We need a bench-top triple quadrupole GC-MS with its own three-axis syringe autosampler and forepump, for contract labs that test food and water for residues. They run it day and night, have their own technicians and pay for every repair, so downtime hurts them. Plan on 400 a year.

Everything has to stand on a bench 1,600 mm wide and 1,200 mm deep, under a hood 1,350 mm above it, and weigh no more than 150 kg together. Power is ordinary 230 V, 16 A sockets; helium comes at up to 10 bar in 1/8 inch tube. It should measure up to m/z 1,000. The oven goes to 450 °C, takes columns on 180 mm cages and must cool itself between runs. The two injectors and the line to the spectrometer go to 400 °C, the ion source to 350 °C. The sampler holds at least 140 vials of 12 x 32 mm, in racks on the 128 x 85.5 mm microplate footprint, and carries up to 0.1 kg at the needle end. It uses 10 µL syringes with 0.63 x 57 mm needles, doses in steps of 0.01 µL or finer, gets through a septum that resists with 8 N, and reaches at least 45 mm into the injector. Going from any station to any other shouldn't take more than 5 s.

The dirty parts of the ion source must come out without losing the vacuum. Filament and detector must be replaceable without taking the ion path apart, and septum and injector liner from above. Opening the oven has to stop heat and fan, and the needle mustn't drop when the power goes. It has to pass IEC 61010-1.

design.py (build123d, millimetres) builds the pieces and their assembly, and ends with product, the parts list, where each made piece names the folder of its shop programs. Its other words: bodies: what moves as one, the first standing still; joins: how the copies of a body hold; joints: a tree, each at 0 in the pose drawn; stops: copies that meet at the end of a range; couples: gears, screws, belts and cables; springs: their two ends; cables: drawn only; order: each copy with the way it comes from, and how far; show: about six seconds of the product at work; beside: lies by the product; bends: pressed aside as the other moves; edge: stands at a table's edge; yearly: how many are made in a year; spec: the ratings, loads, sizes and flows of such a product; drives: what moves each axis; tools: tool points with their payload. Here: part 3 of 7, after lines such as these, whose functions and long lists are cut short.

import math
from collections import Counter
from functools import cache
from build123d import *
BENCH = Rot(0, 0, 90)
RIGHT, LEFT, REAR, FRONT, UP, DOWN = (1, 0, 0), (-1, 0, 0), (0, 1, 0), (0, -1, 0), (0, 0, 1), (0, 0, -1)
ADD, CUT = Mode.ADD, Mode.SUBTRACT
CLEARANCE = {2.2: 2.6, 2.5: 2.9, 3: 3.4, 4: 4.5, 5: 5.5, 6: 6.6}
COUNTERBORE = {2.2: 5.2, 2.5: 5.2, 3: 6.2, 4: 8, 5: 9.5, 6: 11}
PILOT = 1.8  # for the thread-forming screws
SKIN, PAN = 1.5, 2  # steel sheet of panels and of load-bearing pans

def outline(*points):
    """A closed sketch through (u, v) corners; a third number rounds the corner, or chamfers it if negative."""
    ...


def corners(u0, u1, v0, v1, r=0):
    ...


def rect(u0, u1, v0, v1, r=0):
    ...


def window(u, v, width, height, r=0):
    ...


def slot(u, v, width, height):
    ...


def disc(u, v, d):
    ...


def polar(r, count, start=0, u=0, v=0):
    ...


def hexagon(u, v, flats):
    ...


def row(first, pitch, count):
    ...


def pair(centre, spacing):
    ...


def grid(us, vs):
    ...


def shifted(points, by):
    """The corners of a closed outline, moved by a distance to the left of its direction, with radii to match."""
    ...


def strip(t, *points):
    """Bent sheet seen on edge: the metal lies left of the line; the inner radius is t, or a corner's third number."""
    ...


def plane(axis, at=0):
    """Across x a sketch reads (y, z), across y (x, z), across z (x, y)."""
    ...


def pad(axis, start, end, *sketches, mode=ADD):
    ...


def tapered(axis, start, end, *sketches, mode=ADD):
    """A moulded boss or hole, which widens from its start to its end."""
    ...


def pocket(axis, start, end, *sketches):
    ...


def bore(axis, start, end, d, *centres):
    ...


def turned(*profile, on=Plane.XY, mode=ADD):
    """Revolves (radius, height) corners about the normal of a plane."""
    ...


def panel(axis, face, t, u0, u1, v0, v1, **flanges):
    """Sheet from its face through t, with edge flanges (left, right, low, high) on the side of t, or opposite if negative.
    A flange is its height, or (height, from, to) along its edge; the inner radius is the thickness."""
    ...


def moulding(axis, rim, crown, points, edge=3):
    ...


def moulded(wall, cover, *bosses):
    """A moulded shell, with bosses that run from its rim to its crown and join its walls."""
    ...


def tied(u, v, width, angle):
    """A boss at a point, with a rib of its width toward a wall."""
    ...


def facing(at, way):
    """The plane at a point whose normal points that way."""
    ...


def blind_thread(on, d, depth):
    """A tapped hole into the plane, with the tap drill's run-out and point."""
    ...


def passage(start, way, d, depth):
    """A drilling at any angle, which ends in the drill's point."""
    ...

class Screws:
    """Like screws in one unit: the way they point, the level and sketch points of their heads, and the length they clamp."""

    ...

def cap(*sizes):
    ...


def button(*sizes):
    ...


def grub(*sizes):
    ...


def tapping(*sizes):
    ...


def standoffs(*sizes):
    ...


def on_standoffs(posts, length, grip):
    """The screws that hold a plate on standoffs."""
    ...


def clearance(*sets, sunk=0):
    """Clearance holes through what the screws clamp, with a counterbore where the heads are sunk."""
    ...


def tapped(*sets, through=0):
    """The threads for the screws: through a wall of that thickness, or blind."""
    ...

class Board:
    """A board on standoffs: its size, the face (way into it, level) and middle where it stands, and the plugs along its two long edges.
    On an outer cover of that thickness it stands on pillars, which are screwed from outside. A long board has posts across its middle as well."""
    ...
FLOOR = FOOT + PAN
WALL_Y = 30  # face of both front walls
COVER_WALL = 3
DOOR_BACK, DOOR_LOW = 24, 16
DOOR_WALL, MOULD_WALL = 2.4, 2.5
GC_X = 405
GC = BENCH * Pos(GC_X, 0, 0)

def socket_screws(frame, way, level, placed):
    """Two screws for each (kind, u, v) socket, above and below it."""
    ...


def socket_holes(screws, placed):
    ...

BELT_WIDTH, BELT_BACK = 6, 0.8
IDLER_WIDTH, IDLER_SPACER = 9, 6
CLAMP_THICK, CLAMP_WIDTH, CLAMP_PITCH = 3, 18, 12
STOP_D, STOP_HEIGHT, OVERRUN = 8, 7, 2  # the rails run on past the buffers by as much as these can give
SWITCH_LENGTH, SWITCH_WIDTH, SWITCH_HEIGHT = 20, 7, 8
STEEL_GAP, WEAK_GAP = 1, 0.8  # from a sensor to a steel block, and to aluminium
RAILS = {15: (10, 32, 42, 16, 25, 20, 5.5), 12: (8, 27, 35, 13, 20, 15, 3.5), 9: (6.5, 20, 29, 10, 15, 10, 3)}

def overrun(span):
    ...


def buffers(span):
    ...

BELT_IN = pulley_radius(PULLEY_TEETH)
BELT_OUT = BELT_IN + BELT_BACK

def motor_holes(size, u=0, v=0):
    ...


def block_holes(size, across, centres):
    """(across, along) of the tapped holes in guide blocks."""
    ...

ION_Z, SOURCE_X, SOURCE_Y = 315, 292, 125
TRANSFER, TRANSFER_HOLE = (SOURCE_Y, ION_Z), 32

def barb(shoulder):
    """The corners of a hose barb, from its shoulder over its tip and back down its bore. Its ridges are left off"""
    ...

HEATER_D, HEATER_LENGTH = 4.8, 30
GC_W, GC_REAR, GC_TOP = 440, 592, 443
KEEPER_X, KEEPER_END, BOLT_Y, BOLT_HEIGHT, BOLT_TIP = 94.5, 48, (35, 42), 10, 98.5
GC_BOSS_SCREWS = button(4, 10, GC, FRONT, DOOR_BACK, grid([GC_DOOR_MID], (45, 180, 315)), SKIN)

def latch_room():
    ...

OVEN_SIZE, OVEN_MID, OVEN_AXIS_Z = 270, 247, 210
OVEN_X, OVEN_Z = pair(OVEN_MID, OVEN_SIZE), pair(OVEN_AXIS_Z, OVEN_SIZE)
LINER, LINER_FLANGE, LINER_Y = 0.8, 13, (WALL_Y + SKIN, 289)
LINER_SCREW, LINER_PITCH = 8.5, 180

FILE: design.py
CASING_X, CASING_Y, CASING_TOP, CASING_FLANGE = (81, 413), 320, 390, 17.5
WOOL_FRONT, WOOL_TOP = 35, 376
FAN_Z, FAN_R, FAN_DISC_Y, FAN_BLADE, FAN_SHEET = 228, 80, 280, 26, 2
OUTLET_X, OUTLET_Z, OUTLET_D, INLET = pair(OVEN_MID, 190), 115, 52, (80, 30)
INLET_Z, FAN_EYE, INLET_DUCT, INLET_DUCT_Z = 104, 96, (100, 20), (82, 280)  # cool air rises behind the liner to the middle of the fan
PROBES, HEATER_PORT, EARTH_PORT = grid(pair(OVEN_MID, 124), [326]), (335, 305), (362, 327)
INJECTOR_X, BLANK_X, SEAT_Y = 243, 189, (105, 180)
SEAT_TOP = CASING_TOP + PAN
ROOF_HOLES, TRANSFER_HOLES = grid([INJECTOR_X - OVEN_MID], SEAT_Y), [(ION_Z - OVEN_AXIS_Z, SOURCE_Y)]
SHUTTER_Y, SHUTTER_Z, SHUTTER_X, SHUTTER_SWING = 338, 158, (92, 420), 60
BRACKET_X, SHUTTER_MOTOR_AT, BUSH_FLANGE = (98, 394), (352, 226.3), 2  # for a closed belt of 200
DUCT_Y, DUCT_WIDTH, DUCT_TOP, DUCT_ROOF_Y = (325, 585), 76, 150, 352
CASING_BACK, LINER_BACK = CASING_Y + PAN, LINER_Y[1] + SKIN
# The liner hangs on the front wall; at 450 C its sleeves move 2 to the rear and 1 sideways, into the casing's ports. The flaps shut on the casing.
GROWTH_ROOM, PORT_ROOM, PROBE_PORT, FLAP_GAP = 2.5, 1.5, 6, 0.3
SLEEVE_END = CASING_BACK - GROWTH_ROOM

OVEN = GC * Pos(OVEN_MID, 0, OVEN_AXIS_Z)
LINER_PLACES = [OVEN * Rot(0, turn, 0) for turn in (0, -90, 90, 180)]  # roof, left, right, floor
FAN_AXIS = GC * Pos(OVEN_MID, 0, FAN_Z)


def liner_points(offset):
    """Screws along all four walls of the liner, at an offset outward from the cavity."""
    along, across = pair(0, LINER_PITCH), pair(0, OVEN_SIZE + 2 * offset)
    return [(OVEN_MID + u, OVEN_AXIS_Z + v) for u, v in grid(along, across) + grid(across, along)]


LINER_FRONT_SCREWS = button(3, 4, GC, FRONT, LINER_Y[0] + LINER, liner_points(LINER_SCREW), LINER)
LINER_BACK_SCREWS = button(3, 4, GC, REAR, LINER_Y[1] - LINER, liner_points(1 - LINER_SCREW), LINER)
CASING_SCREWS = [button(4, 8, GC, DOWN, FLOOR + SKIN, grid([x], (120, 210)), SKIN) for x in (CASING_X[0] - 11, CASING_X[1] + 11)]
CASING_BACK_SCREWS = button(3, 6, GC, FRONT, CASING_BACK, grid((CASING_X[0] - 11, CASING_X[1] + 11), (70, 330)), PAN)
SEAT_SCREWS = button(3, 6, GC, DOWN, SEAT_TOP, grid((CASING_X[0] - 11, CASING_X[1] + 11), (52, 280)), PAN)
HEATER_SCREWS = button(3, 4, GC, REAR, LINER_Y[1] - 1, grid(pair(OVEN_MID, 218), pair(FAN_Z, 80)), 1)
LINER_EARTH_SCREW = button(4, 8, GC, REAR, LINER_Y[1], [(HEATER_PORT[0], EARTH_PORT[1])], SKIN)  # on the bare plate that carries the heater
SCREEN_POSTS = standoffs(3, 60, GC, REAR, LINER_Y[1], grid(pair(OVEN_MID, 214), (155, 312)))
SCREEN_SCREWS = on_standoffs(SCREEN_POSTS, 6, SKIN)
COLUMN_POST = standoffs(3, 60, GC, REAR, SCREEN_SCREWS.level, [(OVEN_MID, FAN_Z - 6)])
COLUMN_SCREW = on_standoffs(COLUMN_POST, 6, 2)
MOTOR_POSTS = standoffs(4, 30, GC, FRONT, CASING_BACK, polar(52, 4, 45, OVEN_MID, FAN_Z))
FAN_MOTOR_SCREWS = on_standoffs(MOTOR_POSTS, 10, 4)
FAN_MOTOR_Y = CASING_BACK + MOTOR_POSTS.length
FAN_HUB_SCREWS = button(3, 8, FAN_AXIS, FRONT, FAN_DISC_Y, polar(9.5, 3, 0), FAN_SHEET)
FAN_SET_SCREW = grub(4, 10, FAN_AXIS, DOWN, 13.5, [(0, FAN_DISC_Y - FAN_SHEET - 12)])
PLUG_POSTS = Screws("Ceramic standoff", 3, 25, GC, FRONT, DOOR_BACK, grid(pair(OVEN_MID, 200), pair(OVEN_AXIS_Z, 200)))
PLUG_SCREWS = on_standoffs(PLUG_POSTS, 6, LINER)
BRACKET_SCREWS = button(4, 6, GC, FRONT, CASING_BACK + PAN, [*grid([BRACKET_X[0] - 11], (148, 170)), *grid([BRACKET_X[1] + 13], (185, 243))], PAN)
FLAP_SCREWS = button(3, 6, GC, UP, SHUTTER_Z - 4, grid((*OUTLET_X, OVEN_MID), [SHUTTER_Y]), 1)
SHUTTER_MOTOR_SCREWS = button(3, 6, GC, LEFT, BRACKET_X[1] + PAN, motor_holes("NEMA 17", *SHUTTER_MOTOR_AT), PAN)
DUCT_SCREWS = button(3, 6, GC, DOWN, FLOOR + 1, [(x + s * (DUCT_WIDTH / 2 + 8), y) for x in OUTLET_X for s, y in zip((-1, 1), pair(sum(DUCT_Y) / 2, 120))], 1)


def air_ports(grow):
    """The two outlets and the inlet between them, round their sleeves."""
    return [*(disc(x, OUTLET_Z, OUTLET_D + grow) for x in OUTLET_X), window(OVEN_MID, INLET_Z, INLET[0] + grow, INLET[1] + grow, 2)]


def make_liner_wall(holes=(), d=16):
    """One of four walls that lap round the cavity; drawn as the roof."""
    half, (y0, y1) = OVEN_SIZE / 2, LINER_Y
    with BuildPart() as part:
        pad("x", -half, half + LINER, strip(LINER, (y0, half + LINER_FLANGE), (y0, half), (y1 - 10, half)))
        pad("x", -half + 2, half - 1, strip(LINER, (y1 - 11, half), (y1 - LINER, half), (y1 - LINER, half - LINER_FLANGE + 1)))
        pocket("y", y1 - 5, y1, *(window(x, half, 30, 30) for x in pair(0, OVEN_SIZE - 4)))
        pad("z", half, half + LINER, rect(-half, half + LINER, y1 - 11, y1 - 2 * LINER))
        bore("y", y0, y0 + LINER, CLEARANCE[3], *grid(pair(0, LINER_PITCH), [half + LINER_SCREW]))
        bore("y", y1 - LINER, y1, CLEARANCE[3], *grid(pair(0, LINER_PITCH), [half + 1 - LINER_SCREW]))
        pocket("z", half, half + LINER, *(slot(x, y0 + dy, 46, 2.5) for dy, count in ((8, 5), (15, 4)) for x in row(26 - 26 * count, 52, count)))  # heat break
        if holes:
            bore("z", half, half + LINER, d, *holes)
    return part.part


def make_liner_back():
    y = (LINER_Y[1], LINER_BACK)
    with BuildPart() as part:
        pad("y", *y, window(OVEN_MID, OVEN_AXIS_Z, OVEN_SIZE + 2 * LINER, OVEN_SIZE + 2 * LINER))
        pocket("y", *y, *air_ports(-2)[:2], disc(OVEN_MID, FAN_Z, FAN_EYE), disc(*HEATER_PORT, 7), *(disc(*p, PROBE_PORT) for p in PROBES))
        tapped(LINER_BACK_SCREWS, HEATER_SCREWS, SCREEN_POSTS, through=SKIN)
        clearance(LINER_EARTH_SCREW)
    return part.part


def make_inlet_duct():
    """A tray, welded to the liner's back over the fan's eye."""
    width, depth = INLET_DUCT
    back = LINER_BACK + depth
    with BuildPart() as part:
        panel("y", back, -1, *pair(OVEN_MID, width), *INLET_DUCT_Z, left=depth, right=depth, low=depth, high=depth)
        pocket("y", back, back - 1, air_ports(-2)[2], disc(OVEN_MID, FAN_Z, 12))
    return part.part


def make_inlet_sleeve():
    with BuildPart() as part:
        pad("y", LINER_BACK + INLET_DUCT[1], SLEEVE_END, window(OVEN_MID, INLET_Z, *INLET, 2) - window(OVEN_MID, INLET_Z, INLET[0] - 2, INLET[1] - 2, 1))
    return part.part


def make_outlet_sleeve():
    with BuildPart() as part:
        pad("y", LINER_BACK, SLEEVE_END, disc(0, 0, OUTLET_D) - disc(0, 0, OUTLET_D - 2))
    return part.part


def make_side_wool(transfer=False):
    with BuildPart() as part:
        pad("x", CASING_X[0], OVEN_X[0] - LINER, rect(WOOL_FRONT, CASING_Y, FLOOR, WOOL_TOP))
        if transfer:
            bore("x", CASING_X[0], OVEN_X[0], TRANSFER_HOLE, TRANSFER)
            pocket("x", CASING_X[0], BOLT_TIP + 1.5, latch_room())
    return part.part


def make_middle_wool(z0, z1, seats=False):
    with BuildPart() as part:
        pad("z", z0, z1, rect(OVEN_X[0] - LINER, OVEN_X[1] + LINER, WOOL_FRONT, CASING_Y))
        if seats:
            pocket("z", z0, z1, *(window(INJECTOR_X + 4, y, 40, 32, 3) for y in SEAT_Y))
    return part.part


def make_back_wool():
    y = (LINER_BACK, CASING_Y)
    with BuildPart() as part:
        pad("y", *y, window(OVEN_MID, OVEN_AXIS_Z, OVEN_SIZE + 2 * LINER, OVEN_SIZE + 2 * LINER))
        pocket("y", *y, *air_ports(0), disc(OVEN_MID, FAN_Z, 12), disc(*HEATER_PORT, 7), disc(*EARTH_PORT, 5), *(disc(*p, 6.5) for p in PROBES))
        pocket("y", LINER_BACK, LINER_BACK + 8, rect(HEATER_PORT[0] - 6, EARTH_PORT[0] + 4, *pair(EARTH_PORT[1], 12), 3))  # room for the earth stud
        pocket("y", LINER_BACK, LINER_BACK + INLET_DUCT[1], rect(*pair(OVEN_MID, INLET_DUCT[0]), *INLET_DUCT_Z))
    return part.part


def make_casing_side(x, t):
    foot = (CASING_FLANGE, 40, CASING_Y - 6)
    with BuildPart() as part:
        panel("x", x, t, WALL_Y + 6, CASING_Y, FLOOR, CASING_TOP, low=foot, high=foot, right=CASING_FLANGE)
        if t < 0:
            bore("x", x, x + t, TRANSFER_HOLE, TRANSFER)
            pocket("x", x, x + t, latch_room())
        bore("z", CASING_TOP - SKIN, CASING_TOP, 4.5, *seat_points(INJECTOR_SCREWS.points[1:], BLANK_X, -1))  # room for the modules' screws
        clearance(*CASING_SCREWS)
        tapped(CASING_BACK_SCREWS, SEAT_SCREWS, through=SKIN)
    return part.part


def make_casing_back():
    with BuildPart() as part:
        pad("y", CASING_Y, CASING_BACK, rect(CASING_X[0] - CASING_FLANGE, CASING_X[1] + CASING_FLANGE, FLOOR, WOOL_TOP, 3))
        pocket("y", CASING_Y, CASING_BACK, *air_ports(2 * PORT_ROOM), disc(OVEN_MID, FAN_Z, 12), disc(*HEATER_PORT, 9), disc(*EARTH_PORT, 6), *(disc(*p, 5) for p in PROBES))
        clearance(CASING_BACK_SCREWS)
        tapped(MOTOR_POSTS, BRACKET_SCREWS, through=PAN)
    return part.part


def make_oven_probe():
    with BuildPart() as part:
        turned((0, -60), (2, -60, 1), (2, -6), (2.5, -6), (2.5, 14), (0, 14))
        pad("z", 0, 6, hexagon(0, 0, 10))
    return part.part


FAN_HUB_Y, FAN_STUD = FAN_DISC_Y - FAN_SHEET - 18, 8  # a nut on the shaft's M6 end clamps hub and wheel against a collar

def make_fan_motor():
    y = FAN_MOTOR_Y
    with BuildPart() as part:
        turned((0, y), (42, y), (42, y + 20), (44, y + 20), (44, y + 62), (42, y + 62), (42, y + 86, 10), (0, y + 86), on=facing((0, 0, 0), REAR))
        pad("y", y, y + 4, window(0, 0, 88, 88, 8))
        pad("y", y + 24, y + 70, window(0, 54, 36, 24, 3))  # capacitor
        bore("y", y, y + 80, 8.06)
        bore("y", y + 18, y + 66, 44.4)
        bore("y", y, y + 4, CLEARANCE[4], *polar(52, 4, 45))
    return part.part


def make_fan_rotor():
    y = FAN_MOTOR_Y
    with BuildPart() as part:
        turned((0, FAN_HUB_Y - FAN_STUD), (3, FAN_HUB_Y - FAN_STUD, -0.5), (3, FAN_HUB_Y + 2), (4, FAN_HUB_Y + 2), (4, FAN_DISC_Y), (5, FAN_DISC_Y), (5, FAN_DISC_Y + 4), (4, FAN_DISC_Y + 4),
               (4, y + 18.1), (22, y + 18.1), (22, y + 65.9), (4, y + 65.9), (4, y + 79.9), (0, y + 79.9), on=facing((0, 0, 0), REAR))
        pocket("y", FAN_HUB_Y, FAN_DISC_Y - 2, rect(-4, 4, 3.5, 5))
    return part.part


def make_fan_wheel():
    """Six blades are folded up from one disc."""
    arm = outline((0, 0), (FAN_R, 0), (FAN_R - 6, 20, 3), (0, 20))
    with BuildPart() as part:
        pad("z", 0, FAN_SHEET, disc(0, 0, 28))
        for angle in row(0, 60, 6):
            turn = Rot(0, 0, angle)
            add(turn * Solid.extrude(Pos(0, 2 * FAN_SHEET) * arm, (0, 0, FAN_SHEET)))
            add(turn * Solid.extrude(plane("x", 50).from_local_coords(strip(FAN_SHEET, (0, FAN_BLADE), (0, 0), (3 * FAN_SHEET, 0))), (FAN_R - 52, 0, 0)))
        bore("z", 0, FAN_SHEET, 8.3)
        bore("z", 0, FAN_SHEET, CLEARANCE[3], *FAN_HUB_SCREWS.points)
    return part.part


def make_fan_hub():
    with BuildPart() as part:
        turned((4.01, 0), (14, 0, -0.5), (14, 18, -1), (4.01, 18))
        for point in FAN_HUB_SCREWS.points:
            blind_thread(facing((*point, 0), UP), 3, 8)
        bore("y", 0, 14, 4, (0, 12))
    return part.part


def make_fan_nut():
    with BuildPart() as part:
        pad("y", FAN_HUB_Y, FAN_HUB_Y - 6, hexagon(0, 0, 10) - disc(0, 0, 6))
        pad("y", FAN_HUB_Y, FAN_HUB_Y - 1.2, disc(0, 0, 14) - disc(0, 0, 6))
    return part.part


def make_oven_heater():
    y = LINER_Y[1]
    with BuildPart() as part:
        pad("y", y - 1, y, disc(OVEN_MID, FAN_Z, 209) - disc(OVEN_MID, FAN_Z, 180), *(window(u - math.copysign(8, u - OVEN_MID), v, 28, 12, 3) for u, v in HEATER_SCREWS.points))
        pad("y", y - 36, y - 1, *(disc(u, v, 12) for u, v in polar(98, 8, 0, OVEN_MID, FAN_Z)))  # ceramic posts
        with Locations(*(facing((OVEN_MID, y - rise, FAN_Z), FRONT) for rise in (13, 27))):
            Torus(98, 4)
        clearance(HEATER_SCREWS)
    return part.part


def make_oven_screen():
    """Its slots, and the gap round it, keep fingers from fan and heater."""
    spans = [(u, 16 if abs(u) < 16 else 5, round(math.sqrt(FAN_R**2 - u**2))) for u in row(-66, 11, 13)]
    with BuildPart() as part:
        pad("y", SCREEN_SCREWS.level, SCREEN_SCREWS.depth(SKIN), window(OVEN_MID, OVEN_AXIS_Z, 252, 252, 2))
        pocket("y", SCREEN_SCREWS.level, SCREEN_SCREWS.depth(SKIN), *(slot(OVEN_MID + u, FAN_Z + way * (a + b) / 2, 8, b - a) for u, a, b in spans for way in (-1, 1)))
        clearance(SCREEN_SCREWS)
        tapped(COLUMN_POST, through=SKIN)
    return part.part


COLUMN_COIL = (85, 6)  # radius of the bundle's middle, and of the bundle


def make_column():
    """30 m of fused silica wound on a wire cage."""
    with BuildPart() as part:
        Torus(*COLUMN_COIL)
        pad("z", -1, 1, disc(0, 0, 16))
        pad("z", -0.8, 0.8, *(Rot(0, 0, angle) * rect(5, 82, -0.8, 0.8) for angle in row(22.5, 45, 8)))
        bore("z", -1, 1, 3.4)
    return part.part


PLUG_SIZE, PLUG_BREAK = OVEN_SIZE - 4, 5  # the liner stops so far short of the pan and stands on steatite, so that no metal carries the oven's heat across


def make_door_plug():
    y = PLUG_SCREWS.level
    wall = y - DOOR_BACK - PLUG_BREAK
    with BuildPart() as part:
        panel("y", y, -LINER, *pair(OVEN_MID, PLUG_SIZE), *pair(OVEN_AXIS_Z, PLUG_SIZE), left=wall, right=wall, low=wall, high=wall)
        pocket("y", y, y - LINER, *(Pos(x, z) * Rot(0, 0, math.degrees(math.atan2(z - OVEN_AXIS_Z, x - OVEN_MID))) * slot(0, 0, 6, CLEARANCE[3]) for x, z in PLUG_SCREWS.points))  # it grows along these
    return part.part


def make_door_wool():
    """Its rim reaches the braid, so that the oven's air meets no bare pan."""
    with BuildPart() as part:
        pad("y", DOOR_BACK, DOOR_BACK + PLUG_POSTS.length, window(OVEN_MID, OVEN_AXIS_Z, PLUG_SIZE - 4 * LINER, PLUG_SIZE - 4 * LINER))
        pad("y", DOOR_BACK, DOOR_BACK + PLUG_BREAK, window(OVEN_MID, OVEN_AXIS_Z, OVEN_SIZE + 1, OVEN_SIZE + 1, 1))
        bore("y", DOOR_BACK, DOOR_BACK + PLUG_POSTS.length, 8, *PLUG_POSTS.points)
        bore("y", DOOR_BACK, DOOR_BACK + 3, 9, *GC_BOSS_SCREWS.points[1:])
    return part.part


BRAID = 8  # the shut door squeezes it by a quarter


def make_door_braid():
    with BuildPart() as part:
        pad("y", DOOR_BACK, DOOR_BACK + BRAID, window(OVEN_MID, OVEN_AXIS_Z, OVEN_SIZE + 13, OVEN_SIZE + 13, 7) - window(OVEN_MID, OVEN_AXIS_Z, OVEN_SIZE + 1, OVEN_SIZE + 1, 1))
    return part.part


BUSH_SEAT = 12


def make_shutter_bracket(motor=False):
    x = BRACKET_X[motor]
    with BuildPart() as part:
        if motor:
            panel("x", x, PAN, CASING_BACK, 378, 140, 252, left=(22, 175, 252))
            pocket("x", x, x + PAN, slot(*SHUTTER_MOTOR_AT, 22.5, 25.5), *(slot(*p, CLEARANCE[3], 6.4) for p in SHUTTER_MOTOR_SCREWS.points))  # slots tension the belt
        else:
            panel("x", x + PAN, -PAN, CASING_BACK, 352, 140, 178, left=22)
        bore("x", x, x + PAN, BUSH_SEAT, (SHUTTER_Y, SHUTTER_Z))
        clearance(BRACKET_SCREWS)
    return part.part


def make_shutter_bush():
    with BuildPart() as part:
        turned((4.03, -BUSH_FLANGE), (8, -BUSH_FLANGE), (8, 0), (BUSH_SEAT / 2 + 0.02, 0), (BUSH_SEAT / 2 + 0.02, 5, -0.4), (4.03, 5))
    return part.part


FLAP_X = (BRACKET_X[0] + PAN + BUSH_FLANGE + 0.3, BRACKET_X[1] - BUSH_FLANGE - 0.3)
SHAFT_FLATS = ((FLAP_X[0] - 0.2, FLAP_X[1] + 0.2), (BRACKET_X[1] + 6, SHUTTER_X[1] + 1))


def make_shutter_shaft():
    """Along z; one flat carries the flaps and another takes the pulley's set screw."""
    with BuildPart() as part:
        turned((0, SHUTTER_X[0]), (4, SHUTTER_X[0], -0.5), (4, SHUTTER_X[1], -0.5), (0, SHUTTER_X[1]))
        pocket("y", -4, -3, *(rect(-4, 4, *span) for span in SHAFT_FLATS))
        bore("y", -3, 4, 3, *grid([0], [x for x, _ in FLAP_SCREWS.points]))
    return part.part


def make_shutter_flaps():
    y, z, bridge = CASING_BACK + FLAP_GAP, SHUTTER_Z - 3, 14
    with BuildPart() as part:
        pad("x", *FLAP_X, strip(1, (SHUTTER_Y + 6, z), (y, z), (y, z - bridge)))
        pad("y", y, y + 1, *(slot(x, OUTLET_Z + 3, OUTLET_D + 10, OUTLET_D + 16) for x in OUTLET_X), rect(*pair(OVEN_MID, INLET[0] + 10), INLET_Z - 19, z - 4, 3))
        clearance(FLAP_SCREWS)
    return part.part


def make_exhaust_duct():
    """Its sides reach the casing, and the outlet's flap swings inside it."""
    half, slope = DUCT_WIDTH / 2, 20
    side = [(half + 15, FLOOR + 1), (half, FLOOR + 1), (half, DUCT_TOP - slope), (half - slope, DUCT_TOP)]
    with BuildPart() as part:
        pad("y", *DUCT_Y, strip(1, *side, *[(-x, z) for x, z in reversed(side)]))
        pocket("y", DUCT_Y[0], DUCT_ROOF_Y, rect(-half - 2, half + 2, DUCT_TOP - slope - 2, DUCT_TOP + 2))  # room for the flaps' shaft
        bore("z", FLOOR, FLOOR + 1, CLEARANCE[3], *[(x - OUTLET_X[0], y) for x, y in DUCT_SCREWS.points[:2]])
    return part.part


# ================================================================ chromatograph: plug-in modules

MODULE_X, MODULE_HALF, MODULE_HEIGHT, MODULE_WALL = (-25, 127), 36.5, 60, 2
GAS_BLOCK, VALVE_X, GALLERY_Z = (53, 112, -27, -3), row(60, 18, 3), 10  # split, purge and carrier valve
COUPLING_AT, VENT_AT, BLANK_COUPLINGS = (104, -16), (sum(VALVE_X[:2]) / 2, -16), grid([104], row(-16, 16, 3))
TRAP_AT, TRAP_D, TRAP_PORTS_Z = (43, -23), 14, (41.5, 50)
BLOCK, BLOCK_Z, INJECTOR_HEATER = (-10, 22, -14, 14), (-36, 27), (17, 0)  # the needle's tip ends 10 down in the block, half-way along the liner
COLLAR_Z = BLOCK_Z[1] + PAN
NECK_D, NECK_Z, COOLER_D = 8.2, (31, 39), 38  # the thin neck and the fins keep seals and septum below 100 C
INJECTOR_BORE, INJECTOR_HEAD_D, INJECTOR_TOP, HEAD_THREAD, HEAD_THREAD_Z = 6.8, 22, 50, 24, 44.5  # M24 x 1
QUARTZ_Z, SEAL_CONE = (INJECTOR_TOP - 76, INJECTOR_TOP + 2.5), 10.5  # liner 6.3 x 78.5; its O-ring 6 x 1.5 lies in a 45 degree cone at the body's mouth
GAS_PORT_Z, GAS_PORT_D, SPLIT_ANGLE, PURGE_ANGLE, CARRIER_ANGLE = TRAP_PORTS_Z[0], 1.6, 270, 315, 45
RISER_R, PORT_SEAL = 8, (2, 1)
RISERS = [polar(RISER_R, 1, angle)[0] for angle in (PURGE_ANGLE, CARRIER_ANGLE)]
HEAD_DOWEL_AT, HEAD_DOWEL = (-RISER_R, 0), (2.5, 6, 4.5)  # its diameter and length, and how deep it is pressed in
HOLDER_FLANGE_Z, HOLDER_PILOT, CAP_THREAD = INJECTOR_TOP + 3, 17, 16  # M16 x 1
CARRIER_ROOF, PURGE_FLOOR, PURGE_ROOM, SEPTUM_Z = INJECTOR_TOP + 4.2, INJECTOR_TOP + 8.5, 4, INJECTOR_TOP + 10
SEPTUM, SEPTUM_SQUEEZE, SEPTUM_ROOM = 3, 0.5, 12  # septum 11 x 3, with room to spread
HOLDER_RIM = SEPTUM_Z + SEPTUM - SEPTUM_SQUEEZE
CAP_D, CAP_LOW, CAP_TOP = 28, HOLDER_RIM - 6, HOLDER_RIM + 4
HOLDER_THREAD_Z, CAP_RUN_OUT = (CAP_LOW - 0.5, HOLDER_RIM - 2.5), HOLDER_RIM - 1.6
COOLER_Z, SPANNER_HOLE, SPANNER_HOLES = (HEAD_THREAD_Z - 0.5, HOLDER_FLANGE_Z + 3), 3.2, polar(16.3, 4, 0)
POPPET_Z, COUPLING_SEAL_Z = (10, 12), (5, 7)
SENSORS, SENSOR_HEIGHT = grid([118.5], pair(0, 20)), 26  # carrier flow, head pressure
MODULE_FAN, MODULE_FAN_AT, MODULE_ROOF = (30, 10), (77, 14), MODULE_HEIGHT - MODULE_WALL
INJECTORS = [GC * Pos(INJECTOR_X, y, SEAT_TOP) for y in SEAT_Y]
BLANKS = [GC * Pos(BLANK_X, y, SEAT_TOP) * Rot(0, 0, 180) for y in SEAT_Y]

INJECTOR_SCREWS = cap(3, 10, INJECTORS, DOWN, 8, [(-18, 29.5), *grid([120], pair(0, 59))], 8)
BLANK_SCREWS = cap(3, 10, BLANKS, DOWN, 8, INJECTOR_SCREWS.points, 8)
HEATER_BLOCK_SCREWS = button(3, 8, INJECTORS, DOWN, COLLAR_Z, grid(INJECTOR_HEATER[:1], pair(0, 18)), PAN)
MODULE_FAN_SCREWS = tapping(9.5, INJECTORS, DOWN, MODULE_HEIGHT, grid(pair(MODULE_FAN_AT[0], 24), [MODULE_FAN_AT[1] + 12]), MODULE_WALL)
INJECTOR_POSTS = standoffs(3, BLOCK_Z[1] - PAN, INJECTORS, DOWN, PAN, grid([5], pair(0, 48)))
INJECTOR_POST_SCREWS = on_standoffs(INJECTOR_POSTS, 6, PAN)
GALLERY_PLUGS = grub(3, 4, INJECTORS, LEFT, GAS_BLOCK[1], [(COUPLING_AT[1], GALLERY_Z)])  # set in with thread sealant
VENT_PLUGS = grub(3, 4, INJECTORS, RIGHT, GAS_BLOCK[0], [(VENT_AT[1], GALLERY_Z)])
GAS_BLOCK_SCREWS = cap(3, 20, INJECTORS, DOWN, 16, grid((58, 95), [-7]), 14)
MODULE_BOARD = Board(74, 32, INJECTORS, DOWN, PAN, 75, 15, (["valves", "sensors"], ["heater", "seat"]), holes=grid(pair(0, 66), [0]))


def seat_points(points, x, way):
    return [(x + way * u, y + way * v) for y in SEAT_Y for u, v in points]


def make_seat_plate():
    with BuildPart() as part:
        pad("z", CASING_TOP, SEAT_TOP, rect(56, CASING_X[1] + CASING_FLANGE, 40, 300, 4))
        for x, way in ((INJECTOR_X, 1), (BLANK_X, -1)):
            pocket("z", CASING_TOP, SEAT_TOP, *(window(*p, 42, 34, 3) for p in seat_points([(4, 0)], x, way)))
            bore("z", CASING_TOP, SEAT_TOP, 3, *seat_points(INJECTOR_SCREWS.points, x, way))
        pocket("z", CASING_TOP, SEAT_TOP, *(rect(INJECTOR_X + 34, INJECTOR_X + 110, y - 10, y + 26, 3) - disc(INJECTOR_X + 110, y - 16, 26) for y in SEAT_Y))
        bore("z", CASING_TOP, SEAT_TOP, 5, *seat_points([COUPLING_AT, VENT_AT], INJECTOR_X, 1), *seat_points(BLANK_COUPLINGS, BLANK_X, -1))
        bore("z", CASING_TOP, SEAT_TOP, 4.5, *seat_points(INJECTOR_POSTS.points, INJECTOR_X, 1))  # room for the standoffs' studs
        bore("z", CASING_TOP, SEAT_TOP, 6.5, *seat_points([*SENSORS, TRAP_AT], INJECTOR_X, 1))
        clearance(SEAT_SCREWS)
    return part.part


def make_gas_coupling():
    """The floor of the gas block's socket pushes its poppet open; it is drawn so, in one piece with the body"""
    (low, high), (nose, tip) = COUPLING_SEAL_Z, POPPET_Z
    with BuildPart() as part:
        turned((0.6, -7), (2.5, -7), (2.5, 0), (4.5, 0), (4.5, 2), (3.5, 2), (3.5, low), (2.35, low), (2.35, high), (3.5, high), (3.5, nose, -1), (1.3, nose), (1.3, tip), (0.6, tip))
        pocket("z", nose, tip, window(0, 0, 4, 1.2))
    return part.part


def make_module_plate():
    with BuildPart() as part:
        pad("z", 0, PAN, rect(*MODULE_X, -MODULE_HALF, MODULE_HALF, 5))
        pocket("z", 0, PAN, outline(*shifted(corners(*BLOCK, 0.5), -3)), disc(*COUPLING_AT, 9.6), disc(*VENT_AT, 9.6), slot(74, 6, 26, 9))
        clearance(INJECTOR_SCREWS)
        tapped(GAS_BLOCK_SCREWS, MODULE_BOARD.posts, INJECTOR_POSTS, through=PAN)
        bore("z", 0, PAN, 5, *SENSORS, TRAP_AT)
    return part.part


def hanger_outline():
    side = [(24, 13, 3), (10, 28, 4), (0, 28, 4), (-11, 12, 3)]
    return outline(*side, *[(x, -y, r) for x, y, r in reversed(side)])


def make_injector_hanger():
    """Welded under the body's shoulder, so that the cap's torque goes to the two posts; it carries the hot block and keeps the heater in its hole."""
    with BuildPart() as part:
        pad("z", BLOCK_Z[1], COLLAR_Z, hanger_outline() - disc(0, 0, 14.1) - disc(*INJECTOR_HEATER, 3.6))
        clearance(HEATER_BLOCK_SCREWS, INJECTOR_POST_SCREWS)
    return part.part


def wool_outline():
    return outline((-21, -32), (32, -32), (32, 32), (-12, 32), (-12, 23.5), (-21, 23.5))


def make_injector_wool():
    with BuildPart() as part:
        pad("z", PAN, COLLAR_Z, wool_outline() - rect(*BLOCK))
        pocket("z", BLOCK_Z[1], COLLAR_Z, hanger_outline())
        bore("z", PAN, BLOCK_Z[1], 6.5, *INJECTOR_POSTS.points)
    return part.part


def make_hanger_wool():
    """Slit, so that it slips round the neck; with it no hot metal faces the cover."""
    with BuildPart() as part:
        pad("z", COLLAR_Z, NECK_Z[1] - 1, wool_outline() - slot(20, 0, 40 + NECK_D + 0.4, NECK_D + 0.4))
        pocket("z", COLLAR_Z, NECK_Z[0], rect(-9, 32, -27.5, 27.5))
    return part.part


def inward(r, angle, z, rise=0):
    """A point round the injector's axis, and the way from it toward the axis at a slope."""
    return Vector(*polar(r, 1, angle)[0], z), Vector(*polar(-math.cos(math.radians(rise)), 1, angle)[0], math.sin(math.radians(rise)))


# Start, way, diameter and depth of the drillings; the gas lines are brazed into those of the body.
BODY_PORTS = [(*inward(INJECTOR_HEAD_D / 2, angle, GAS_PORT_Z), GAS_PORT_D, depth) for angle, depth in ((SPLIT_ANGLE, 8), (PURGE_ANGLE, 3.8), (CARRIER_ANGLE, 3.8))]
HOLDER_PORTS = [(*inward(RISER_R, angle, INJECTOR_TOP, rise), d, depth) for angle, rise, d, depth in ((PURGE_ANGLE, 55, 1.5, 10.7), (CARRIER_ANGLE, 40, 1, 6.5))]
HOLDER_DOWEL_HOLE = (Vector(*HEAD_DOWEL_AT, INJECTOR_TOP), Vector(UP), HEAD_DOWEL[0] + 0.1, 2)


def make_injector_body():
    """Carrier and purge rise to two O-rings in its top face; the split returns outside the liner and leaves below the liner's seal."""
    r, (low, high), head, top = INJECTOR_BORE / 2, NECK_Z, INJECTOR_HEAD_D / 2, INJECTOR_TOP
    with BuildPart() as part:
        turned((1.6, -62), (4, -62, -0.8), (4, -55), (3.1, -55), (3.1, -53), (7, -53, -0.5), (7, COLLAR_Z), (8.5, COLLAR_Z), (8.5, low), (NECK_D / 2, low), (NECK_D / 2, high),
               (head, high), (head, HEAD_THREAD_Z), (HEAD_THREAD / 2, HEAD_THREAD_Z), (HEAD_THREAD / 2, top, -0.7),
               (SEAL_CONE / 2, top), (r, top + r - SEAL_CONE / 2), (r, QUARTZ_Z[0]), (1.6, QUARTZ_Z[0]))  # M8 x 1 at the foot
        for port in BODY_PORTS:
            passage(*port)
        bore("z", top, GAS_PORT_Z, 1.2, *RISERS)
        bore("z", top, top - 0.75 * PORT_SEAL[1], PORT_SEAL[0] + 2.1 * PORT_SEAL[1], *RISERS)
        bore("z", top, top - HEAD_DOWEL[2] - 1, HEAD_DOWEL[0] - 0.01, HEAD_DOWEL_AT)
    return part.part


def make_septum_holder():
    """It presses the liner's O-ring into its cone, and lifts off to lay ring and liner bare. Carrier enters the room over the liner's rim;
    what rises through the needle's hole sweeps the room under the septum and leaves as purge."""
    r, top, thread, neck, (low, high) = INJECTOR_BORE / 2, INJECTOR_TOP, CAP_THREAD / 2, CAP_THREAD / 2 - 0.8, HOLDER_THREAD_Z
    with BuildPart() as part:
        turned((r, top), (11.2, top, -0.3), (11.2, HOLDER_FLANGE_Z), (HOLDER_PILOT / 2, HOLDER_FLANGE_Z), (HOLDER_PILOT / 2, low - 2), (neck, low - 2), (neck, low),
               (thread, low), (thread, high, -0.8), (neck, high), (neck, HOLDER_RIM), (SEPTUM_ROOM / 2, HOLDER_RIM), (SEPTUM_ROOM / 2, SEPTUM_Z),
               (PURGE_ROOM / 2, SEPTUM_Z), (PURGE_ROOM / 2, PURGE_FLOOR), (0.9, PURGE_FLOOR), (0.9, CARRIER_ROOF), (r, CARRIER_ROOF))
        for drilling in (*HOLDER_PORTS, HOLDER_DOWEL_HOLE):
            passage(*drilling)
    return part.part


def make_injector_cooler():
    """The ring nut that pulls the septum holder down, with four fins in the module fan's draught and holes for a pin spanner."""
    r, (low, top), thread = COOLER_D / 2, COOLER_Z, HEAD_THREAD / 2
    with BuildPart() as part:
        turned((thread, low), (r, low), (r, top), (HOLDER_PILOT / 2 + 0.05, top), (HOLDER_PILOT / 2 + 0.05, HOLDER_FLANGE_Z),
               (thread - 0.5, HOLDER_FLANGE_Z), (thread - 0.5, INJECTOR_TOP + 1), (thread, INJECTOR_TOP + 1))
        for z in row(low + 1.5, 3.5, 3):
            turned((thread + 1.5, z), (r, z), (r, z + 2), (thread + 1.5, z + 2), mode=CUT)
        bore("z", low, top, SPANNER_HOLE, *SPANNER_HOLES)
    return part.part


def make_split_trap():
    """Takes solvent and sample out of the split before its valve; the cartridge comes out through the cover, under a slotted cap."""
    r, top = TRAP_D / 2, MODULE_HEIGHT - 0.5
    with BuildPart() as part:
        turned((0, PAN - 5), (2.5, PAN - 5), (2.5, PAN), (r, PAN), (r, top - 5), (r - 0.5, top - 5), (r - 0.5, top, -0.5), (0, top))
        pocket("z", top, top - 1.5, window(0, 0, TRAP_D, 1.8))
    return part.part


def make_module_fan():
    size, depth = MODULE_FAN
    with BuildPart() as part:
        pad("z", MODULE_ROOF, MODULE_ROOF - depth, window(*MODULE_FAN_AT, size, size, 2) - disc(*MODULE_FAN_AT, size - 2), disc(*MODULE_FAN_AT, 15))
        pad("z", MODULE_ROOF - depth, MODULE_ROOF - depth + 1.5, window(*MODULE_FAN_AT, size - 1, 2), window(*MODULE_FAN_AT, 2, size - 1))
        bore("z", MODULE_ROOF, MODULE_ROOF - depth, PILOT, *MODULE_FAN_SCREWS.points)
    return part.part


def make_gas_sensor():
    with BuildPart() as part:
        turned((0, -5), (2.5, -5), (2.5, 0), (5.5, 0), (5.5, SENSOR_HEIGHT, -0.8), (0, SENSOR_HEIGHT))
    return part.part


def make_injector_liner():
    with BuildPart() as part:
        pad("z", *QUARTZ_Z, disc(0, 0, 6.3) - disc(0, 0, 4))
        pocket("z", QUARTZ_Z[0], QUARTZ_Z[0] + 1, window(0, 0, 8, 1.5))  # lets the split flow out
    return part.part


def make_septum():
    """The needle's slit closes by itself; it is drawn as a pinhole"""
    with BuildPart() as part:
        pad("z", SEPTUM_Z, SEPTUM_Z + SEPTUM, disc(0, 0, 11) - disc(0, 0, 0.5))
    return part.part


def make_septum_cap():
    """It seats on the holder's rim, which limits the septum's squeeze; a funnel leads the needle in."""
    thread = CAP_THREAD / 2
    with BuildPart() as part:
        turned((thread, CAP_LOW), (CAP_D / 2, CAP_LOW, -0.5), (CAP_D / 2, CAP_TOP, -1.5), (3, CAP_TOP), (0.6, CAP_TOP - 2.4), (0.6, HOLDER_RIM),
               (thread - 0.5, HOLDER_RIM), (thread - 0.5, CAP_RUN_OUT), (thread, CAP_RUN_OUT))
    return part.part


def make_column_nut(blind=False):
    """Its ferrule, which seals round the column or blanks an idle injector, is not drawn"""
    with BuildPart() as part:
        pad("z", -66, -55, hexagon(0, 0, 11))
        bore("z", -63, -55, 8)
        if not blind:
            bore("z", -66, -55, 1)
    return part.part


def make_injector_block():
    with BuildPart() as part:
        pad("z", *BLOCK_Z, rect(*BLOCK))
        bore("z", *BLOCK_Z, 14.1)
        bore("z", BLOCK_Z[1], BLOCK_Z[1] - HEATER_LENGTH, HEATER_D, INJECTOR_HEATER)
        tapped(HEATER_BLOCK_SCREWS)
    return part.part


def make_gas_block():
    """Carrier comes up through one coupling and along a gallery to its valve; the split and purge valves let out by a second gallery, down through the other."""
    with BuildPart() as part:
        pad("z", PAN, 16, rect(*GAS_BLOCK))
        for socket in (COUPLING_AT, VENT_AT):
            bore("z", PAN, POPPET_Z[1], 7.1, socket)
            turned((0, 0), (4.1, 0), (0, 4.1), on=facing((*socket, PAN), UP), mode=CUT)  # leads the O-ring in
        bore("z", 16, 8, 5, *grid(VALVE_X, COUPLING_AT[1:]))
        bore("x", VALVE_X[2], COUPLING_AT[0], 2.4, *GALLERY_PLUGS.points)
        bore("x", COUPLING_AT[0], GAS_BLOCK[1], 3, *GALLERY_PLUGS.points)
        bore("x", *VALVE_X[:2], 2.4, *VENT_PLUGS.points)
        bore("x", GAS_BLOCK[0], VALVE_X[0], 3, *VENT_PLUGS.points)
        clearance(GAS_BLOCK_SCREWS)
    return part.part


def make_flow_valve():
    with BuildPart() as part:
        pad("z", 0, 26, window(0, -2, 13, 14, 1.5))
        pad("z", 0, -5, disc(0, 0, 5))
        bore("z", -5, 4, 1.5)
    return part.part


def module_shape(injector):
    return moulding("z", PAN * injector, MODULE_HEIGHT, corners(*MODULE_X, -MODULE_HALF, MODULE_HALF, 5))


def make_module_cover(injector=False):
    roof, screws = (MODULE_ROOF, MODULE_HEIGHT), INJECTOR_SCREWS.points
    with BuildPart() as part:
        moulded(MODULE_WALL, module_shape(injector), *(window(x + math.copysign(4, x), y + math.copysign(4, y), 17.6, 17.6, 4.8) for x, y in screws))
        clearance(INJECTOR_SCREWS)
        tapered("z", INJECTOR_SCREWS.level, MODULE_HEIGHT, *(disc(*p, COUNTERBORE[3]) for p in screws), mode=CUT)
        if injector:
            pocket("z", *roof, *(slot(MODULE_FAN_AT[0], y, MODULE_FAN[0] - 4, 2.5) for y in row(3, 4.5, 5)))
            bore("z", *roof, COOLER_D + 4)
            bore("z", *roof, TRAP_D + 1, TRAP_AT)
            clearance(MODULE_FAN_SCREWS)
        else:
            pocket("z", *roof, *(slot(x, 0, 2.5, 44) for x in row(56, 7, 7)))
    return part.part


# ================================================================ forepump, bought whole

PUMP = BENCH * Pos(-182, 46, 0)
PUMP_AXIS_Z, PUMP_HALF, PUMP_TOP = 96, 78, 198
PUMP_INLET, PUMP_OUTLET, PUMP_SIDE_Y = (42, 165), (42, 100), 166
BALLAST_KNOB, OIL_PLUGS = (-38, 165), grid([-38], (32, 78))
OIL_BOX_SCREWS, OIL_BOX_SEAT, LEVEL_X = grid(pair(0, 2 * PUMP_HALF - 12), (35, 174)), 80, -48


def make_pump_body():
    axis = facing((0, 0, PUMP_AXIS_Z), REAR)
    with BuildPart() as part:
        pad("z", 22, PUMP_TOP, rect(-PUMP_HALF, PUMP_HALF, 0, 124, 14))  # oil box
        fillet(part.faces().sort_by(Axis.Z)[-1].edges(), 6)
        pocket("y", 16, 118, *(window(x, z, 10, 6) for x, z in grid(pair(0, 2 * PUMP_HALF), row(53, 13, 9))))
        bore("y", 0, OIL_BOX_SEAT, 17, *OIL_BOX_SCREWS)  # channels to the oil box's four screws
        pad("y", OIL_BOX_SEAT - 6, OIL_BOX_SEAT, *(disc(*p, 10) for p in OIL_BOX_SCREWS))
        bore("y", OIL_BOX_SEAT - 6, OIL_BOX_SEAT - 2, 5, *OIL_BOX_SCREWS)
        pocket("y", 0, 4, slot(LEVEL_X, 100, 16, 90))  # oil level
        pocket("y", 0, 3, slot(8, 100, 58, 132))
        pad("z", 20, PUMP_TOP, rect(-74, 74, 110, 222, 4))
        pad("z", 8, 20, rect(-90, 90, 60, 300, 10))
        pad("z", 0, 8, *(disc(*p, 28) for p in grid(pair(0, 140), (82, 278))))
        turned((0, 222), (62, 222), (62, 372), (72, 372), (72, 424, 14), (0, 424), on=axis)  # motor and cowl
        pad("y", 232, 372, *(Pos(0, PUMP_AXIS_Z) * Rot(0, 0, angle) * window(0, 0, 144, 4) for angle in row(-45, 15, 7)))
        pad("y", 232, 405, rect(-70, 70, 148, 222, 10))  # terminal box
        for (u, v), top in ((PUMP_INLET, 222), (PUMP_OUTLET, 218)):  # NW25
            turned((0, PUMP_TOP), (14, PUMP_TOP), (14, top - 4), (20, top - 3), (20, top), (0, top), on=facing((u, v, 0), UP))
        turned((0, 30), (9.03, 30), (9.03, 60), (27, 60), (27, 190), (9.03, 190), (9.03, 250), (33, 250), (33, 350), (9.03, 350), (9.03, 430), (0, 430), on=axis, mode=CUT)
        bore("z", 222, PUMP_AXIS_Z, 20, PUMP_INLET)
    return part.part


def make_pump_rotor():
    with BuildPart() as part:
        turned((0, 30.1), (9, 30.1), (9, 60.1), (24, 60.1), (24, 189.9), (9, 189.9), (9, 250.1), (32.5, 250.1), (32.5, 349.9), (9, 349.9), (9, 415), (0, 415), on=facing((0, 0, PUMP_AXIS_Z), REAR))
        pad("y", 62, 188, window(0, PUMP_AXIS_Z, 53, 5))  # vanes
    return part.part


def make_pump_side():
    with BuildPart() as part:
        pad("x", 74, 81, window(0, 110, 80, 180, 4))
    return part.part


def make_pump_knob(d, height):
    with BuildPart() as part:
        turned((0, 0), (d / 2, 0), (d / 2, height - 8, 1.5), (0, height - 8))
        pad("z", height - 8, height, slot(0, 0, d - 2, 8))
    return part.part


def make_pump_handle():
    with BuildPart() as part:
        pad("y", 198, 220, rect(-68, 68, PUMP_TOP, PUMP_TOP + 20, 4) - rect(-48, 48, PUMP_TOP, PUMP_TOP + 9))
    return part.part


def make_pump_sight_glass():
    with BuildPart() as part:
        pad("y", 3, 0.5, slot(8, 100, 56, 130))
        pad("y", 0.5, -3, slot(8, 90, 26, 84))
    return part.part


def make_pump_switch():
    with BuildPart() as part:
        pad("x", -70, -76, window(345, 180, 18, 30, 2))
    return part.part


def make_pump_cap():
    """A transport cap on the exhaust, which is pulled off before the pump runs."""
    with BuildPart() as part:
        turned((0, 0), (11, 0), (9, 26, 2), (0, 26))
    return part.part


def make_hose_adapter():
    """NW25 nozzle with its swing clamp."""
    with BuildPart() as part:
        turned((20, -4), (26, -4), (26, 8, 2), *barb(9), (20, 0))
        pad("z", -2, 6, rect(24, 44, -4, 4, 2))
    return part.part


# ================================================================ sampler: beam and X axis

X_TRAVEL, Y_TRAVEL, Z_TRAVEL, PLUNGER_TRAVEL, GUIDE_TRAVEL = 720, 255, 355, 60, 52
BEAM_AT = (225, 375, 665)
BEAM_LENGTH, BEAM_DEPTH, BEAM_HEIGHT, END_CAP = 850, 85, 100, 8
BEAM_ENDS = (END_CAP, BEAM_LENGTH - END_CAP)
BEAM_BACK, WEB, SHELF = BEAM_DEPTH - SKIN, 6, 62
X_POSE, X_HOME = 277, (BEAM_LENGTH - X_TRAVEL) / 2
X_RAIL_Y, X_BLOCKS, X_HALF = 22, pair(0, 52), 53
X_SPAN = (X_HOME - 47, BEAM_LENGTH - X_HOME + 47)
X_RAIL = overrun(X_SPAN)
X_RAIL_HOLES = row(45, 40, 20)
X_BELT_Y, X_IDLER, X_MOTOR = 60, 20, 812
X_BELT_Z = SHELF + IDLER_SPACER + IDLER_WIDTH / 2
X_BLOCK_TOP = SHELF + RAILS[15][3]
X_CARRIAGE_TOP, X_CLAMP = X_BLOCK_TOP + 8, -24
CARRIAGE_Y = pair(X_RAIL_Y, RAILS[15][1])
X_SWITCH = (19, CARRIAGE_Y[1] + STEEL_GAP + SWITCH_WIDTH / 2)  # beside the first block, and beyond the overrun of the carriage's ear
MOTOR_PLATE = 3
STOP_BUTTON = (22, 31)  # in the right end cap
SHELF_PORTS, SUPPLY_PORT, WASH_PORT, READER_PORT = grid((45, 540), [76]), (29, 72), (300, 11), (36, 28)  # for the cables
LEG_X, LEG_Y, LEG_SIZE, LEG_PLATE, LEG_PORTS = (210, 578), 42, (25, 60), 8, 44
LEG_Z = (GC_TOP - BEAM_AT[2] + LEG_PLATE, -LEG_PLATE)
FOOT_Y, FOOT_HOLES = (-117, 163), (-105, -50, 151)

BEAM = BENCH * Pos(*BEAM_AT)
CARRIAGE = BEAM * Pos(X_POSE, 0, 0)
LEGS = [BEAM * Pos(x, LEG_Y, 0) for x in LEG_X]

X_RAIL_SCREWS = cap(3, 10, BEAM, DOWN, SHELF + RAILS[15][6], grid(X_RAIL_HOLES[::2] + X_RAIL_HOLES[-1:], [X_RAIL_Y]), RAILS[15][6])
X_STOP_SCREWS = button(3, 12, BEAM, DOWN, SHELF + STOP_HEIGHT, grid(buffers(X_SPAN), [X_RAIL_Y - 11.6]), STOP_HEIGHT)
X_IDLER_SCREW = button(3, 20, BEAM, DOWN, SHELF + IDLER_SPACER + IDLER_WIDTH, [(X_IDLER, X_BELT_Y)], IDLER_SPACER + IDLER_WIDTH)
X_SWITCH_SCREW = button(3, 12, BEAM, DOWN, SHELF + SWITCH_HEIGHT, [X_SWITCH], SWITCH_HEIGHT)
X_PLATE_SCREWS = button(4, 8, BEAM, DOWN, SHELF + MOTOR_PLATE, grid([X_MOTOR - 31], pair(X_BELT_Y, 32)), MOTOR_PLATE)
X_MOTOR_SCREWS = button(3, 6, BEAM, DOWN, SHELF + MOTOR_PLATE, motor_holes("NEMA 17", X_MOTOR, X_BELT_Y), MOTOR_PLATE)
X_BLOCK_SCREWS = cap(3, 8, CARRIAGE, DOWN, X_BLOCK_TOP + 4.5, [(v, u) for u, v in block_holes(15, X_RAIL_Y, X_BLOCKS)], 4.5)
X_CLAMP_SCREWS = cap(3, 10, CARRIAGE, FRONT, X_BELT_Y - BELT_IN + CLAMP_THICK, grid([X_CLAMP], pair(X_BELT_Z, CLAMP_PITCH)), CLAMP_THICK + BELT_BACK)
SADDLE_SCREWS = cap(4, 16, CARRIAGE, DOWN, X_CARRIAGE_TOP + 9, grid((-47, -38, 38, 47), [X_RAIL_Y]), 9)
BEAM_COVER_SCREWS = button(3, 8, BEAM, FRONT, BEAM_DEPTH, [*grid(row(70, 230, 4), [SHELF - WEB / 2]), *grid((100, 750), [3.3])], SKIN)
END_CAP_SCREWS = [cap(3, 12, BEAM, way, level, grid(pair(BEAM_DEPTH / 2, 40), [WEB / 2]), 4) for way, level in ((RIGHT, 4), (LEFT, BEAM_LENGTH - 4))]
BEAM_SOCKETS = [("data", 130, 31), ("data", 165, 31), ("network", 200, 31)]
BEAM_SOCKET_SCREWS = socket_screws(BEAM, FRONT, BEAM_DEPTH, BEAM_SOCKETS)
AXIS_BOARD = Board(200, 46, BEAM, REAR, BEAM_BACK, 420, 31, (["supply", "reader", "wash", "x motor"], ["x switch", "network", "head", "stop"]), lift=10, cover=SKIN)
LEG_TOP_SCREWS = cap(4, 16, LEGS, DOWN, LEG_Z[1] + 3.5, grid([0], pair(0, LEG_PORTS)), 3.5)
LEG_LOW_SCREWS = cap(4, 16, LEGS, UP, LEG_Z[0] - 3.5, LEG_TOP_SCREWS.points, 3.5)
LEG_PLATE_SCREWS = cap(4, 12, LEGS, UP, -LEG_PLATE, grid(pair(0, 39), pair(0, LEG_PORTS)), LEG_PLATE)

SAMPLER_FOOT_SCREWS = cap(4, 16, GC, DOWN, GC_TOP + LEG_PLATE, grid([BEAM_AT[0] - GC_X + x for x in LEG_X], [BEAM_AT[1] + LEG_Y + y for y in FOOT_HOLES]), LEG_PLATE + COVER_WALL)


def beam_section():
    return outline((0, 0, 2), (BEAM_BACK, 0), (BEAM_BACK, WEB), (4, WEB, 2), (4, SHELF - WEB, 2), (BEAM_BACK, SHELF - WEB),
                   (BEAM_BACK, SHELF), (4, SHELF, 2), (4, BEAM_HEIGHT, 0.5), (0, BEAM_HEIGHT, 3))


def motor_notch():
    return rect(X_MOTOR - 24, BEAM_LENGTH, X_BELT_Y - 23, BEAM_DEPTH + 10, 6.5)


def make_beam():
    with BuildPart() as part:
        pad("x", *BEAM_ENDS, beam_section())
        pocket("z", SHELF - WEB, SHELF, motor_notch())
        bore("z", SHELF - WEB, SHELF, 10, *SHELF_PORTS)
        bore("z", 0, WEB, 8, SUPPLY_PORT)  # M8 x 1
        bore("z", 0, WEB, 6, WASH_PORT, READER_PORT)
        tapped(X_RAIL_SCREWS, X_STOP_SCREWS, X_IDLER_SCREW, X_SWITCH_SCREW, X_PLATE_SCREWS, *HANGER_SCREWS, through=WEB)
        bore("z", 0, WEB, 4, *[(x + u, LEG_Y + v) for x in LEG_X for u, v in LEG_PLATE_SCREWS.points])
        tapped(BEAM_COVER_SCREWS, *END_CAP_SCREWS)
    return part.part


def make_beam_cover():
    with BuildPart() as part:
        pad("x", *BEAM_ENDS, strip(SKIN, (BEAM_DEPTH, 0), (BEAM_DEPTH, BEAM_HEIGHT), (CARRIAGE_Y[1] + 9, BEAM_HEIGHT)))
        socket_holes(BEAM_SOCKET_SCREWS, BEAM_SOCKETS)
        pocket("y", BEAM_BACK, BEAM_DEPTH, *(slot(x, 31, 4, 30) for x in row(600, 12, 10)))
        clearance(BEAM_COVER_SCREWS, *AXIS_BOARD.outside)
    return part.part


BEAM_CAP = moulding("x", END_CAP, 0, corners(*pair(0, BEAM_DEPTH), -2, BEAM_HEIGHT, 4))


def make_beam_cap(stop=False):
    screws = grid(pair(0, 40), [WEB / 2])
    with BuildPart() as part:
        moulded(MOULD_WALL, BEAM_CAP, *(tied(*p, 9, 270) for p in screws))
        bore("x", 0, END_CAP, CLEARANCE[3], *screws)
        tapered("x", 4, 0, *(disc(*p, COUNTERBORE[3]) for p in screws), mode=CUT)
        if stop:
            bore("x", 0, MOULD_WALL, 16.5, (BEAM_DEPTH / 2 - STOP_BUTTON[0], STOP_BUTTON[1]))
    return part.part


def make_stop_button():
    with BuildPart() as part:
        turned((0, -16), (8, -16), (8, 0), (10, 0), (10, 2), (6, 2), (6, 6), (12, 6), (12, 12, 4), (0, 12))
    return part.part


def make_power_socket():
    """Screwed into the beam from below."""
    with BuildPart() as part:
        turned((0, -14), (4, -14), (4, -2.5), (5, -2.5), (5, 0), (4, 0), (4, WEB + 3), (0, WEB + 3))
    return part.part


def make_x_motor_plate():
    z = (SHELF, SHELF + MOTOR_PLATE)
    with BuildPart() as part:
        pad("z", *z, rect(X_MOTOR - 39, X_MOTOR + 24, X_BELT_Y - 27, BEAM_BACK - 0.5, 2))
        pocket("z", *z, disc(X_MOTOR, X_BELT_Y, 22.5), *(slot(*p, 8, CLEARANCE[4]) for p in X_PLATE_SCREWS.points))  # slots tension the belt
        clearance(X_MOTOR_SCREWS)
    return part.part


def make_x_carriage():
    (y0, y1), (left, right), ear = CARRIAGE_Y, pair(X_CLAMP, 20), X_BELT_Y - BELT_OUT
    with BuildPart() as part:
        pad("z", X_BLOCK_TOP, X_CARRIAGE_TOP, outline((-X_HALF, y0), (X_HALF, y0), (X_HALF, y1), (right, y1, 6.5), (right, ear), (left, ear), (left, y1, 6.5), (-X_HALF, y1)))
        pad("z", X_BELT_Z - 9, X_BLOCK_TOP, rect(left, right, y1 + 1, ear))
        clearance(X_BLOCK_SCREWS, sunk=4)
        tapped(SADDLE_SCREWS, through=8)
        tapped(X_CLAMP_SCREWS)
    return part.part


def leg_section():
    width, depth = LEG_SIZE
    ports = [disc(0, y, 3.3) for y in pair(0, LEG_PORTS)]
    room = window(0, 0, width - 6, depth - 6, 2).cut(*(window(0, y, 9.3, 15.3, 4) for y in pair(0, LEG_PORTS + 6)))
    return window(0, 0, width, depth, 4).cut(room, *ports)


def make_leg():
    with BuildPart() as part:
        pad("z", *LEG_Z, leg_section())
        tapped(LEG_TOP_SCREWS, LEG_LOW_SCREWS, through=14)
    return part.part


def make_foot_spacer():
    with BuildPart() as part:
        pad("z", 0, COVER_WALL, disc(0, 0, 8) - disc(0, 0, 4.3))
    return part.part


def make_leg_plate():
    with BuildPart() as part:
        pad("z", -LEG_PLATE, 0, window(0, 0, 50, LEG_SIZE[1], 3))
        clearance(LEG_TOP_SCREWS, sunk=5)
        clearance(LEG_PLATE_SCREWS)
    return part.part


def make_sampler_foot():
    z = (LEG_Z[0] - LEG_PLATE, LEG_Z[0])
    with BuildPart() as part:
        pad("z", *z, rect(-14, 14, *FOOT_Y, 6))
        clearance(LEG_LOW_SCREWS, sunk=5)
        bore("z", *z, CLEARANCE[4], *grid([0], FOOT_HOLES))
    return part.part


# ================================================================ sampler: stations under the beam

TRAY_X, TRAY_FRONT, TRAY_Z, HANGER, HANGER_DEPTH = (605, 740), -346, -130, 4, 45
TRAY_MID = sum(TRAY_X) / 2
RACK, RACK_Y, VIAL_PITCH, RACK_FLOOR = (128, 85.5, 16), row(-299, 86, 3), 13.5, 4  # microplate footprint
RACK_SEATS = grid(row(-4 * VIAL_PITCH, VIAL_PITCH, 9), row(-2.5 * VIAL_PITCH, VIAL_PITCH, 6))
RACK_PEGS = grid(pair(0, 7 * VIAL_PITCH), [0])
WASH_X, WASH_Z, WASH_FRONT, WASH_THICK = 775, -87, -210, 16
WASTE_Y, SOLVENT_Y = -145, (-195, -176, -114, -95)
STATION_TOP = -13
FAST_WASH = dict(x=(227, 370), y=(-115, 24), low=-93, lug=(255, 350, 1, 18))
READER = dict(x=(10, 62), y=(-45, 45), low=-88, lug=(16, 56, 5, 39))
JUNCTION = dict(x=(8, 50), y=(60, 125), low=-59, lug=(13, 45, 65, 83))
WASH_PORTS, WASH_FITTINGS, WASH_PUMPS = grid((277, 320), [-97]), grid((247, 350), [-62]), grid((270, 328), [-45])
WASH_LINER_D, WASH_NIPPLE, WASH_DRAIN = 14, 5.2, (298, -97)


def station_screws(points):
    return cap(4, 8, BEAM, UP, -MOULD_WALL, points, MOULD_WALL)


def lid_points(box):
    return grid((box["x"][0] + 6, box["x"][1] - 6), (box["y"][0] + 6, box["y"][1] - 6))


TRAY_HANGER_SCREWS = cap(4, 10, BEAM, UP, -HANGER, grid(pair(TRAY_MID, 46), (16, 34)), HANGER)
WASH_HANGER_SCREWS = cap(4, 10, BEAM, UP, -HANGER, grid(pair(WASH_X, 36), [28]), HANGER)
FAST_WASH_SCREWS = station_screws(grid((265, 340), [9.5]))
READER_SCREWS = station_screws([(25, 14), (48, 28)])
JUNCTION_SCREWS = station_screws(grid((20, 38), [75]))
HANGER_SCREWS = (TRAY_HANGER_SCREWS, WASH_HANGER_SCREWS, FAST_WASH_SCREWS, READER_SCREWS, JUNCTION_SCREWS)
TRAY_SCREWS = button(4, 6, BEAM, UP, TRAY_Z - PAN, grid(pair(TRAY_MID, 104), (16, 36)), PAN)
PEG_SCREWS = cap(3, 4, BEAM, DOWN, TRAY_Z, [(TRAY_MID + u, y) for y in RACK_Y for u, _ in RACK_PEGS])  # their heads locate the racks
WASH_TRAY_SCREWS = cap(4, 12, BEAM, UP, WASH_Z - HANGER, grid([WASH_X], (-22, -48)), HANGER)
WASH_FLOOR_SCREWS = tapping(9.5, BEAM, UP, FAST_WASH["low"] - PAN, lid_points(FAST_WASH), PAN)
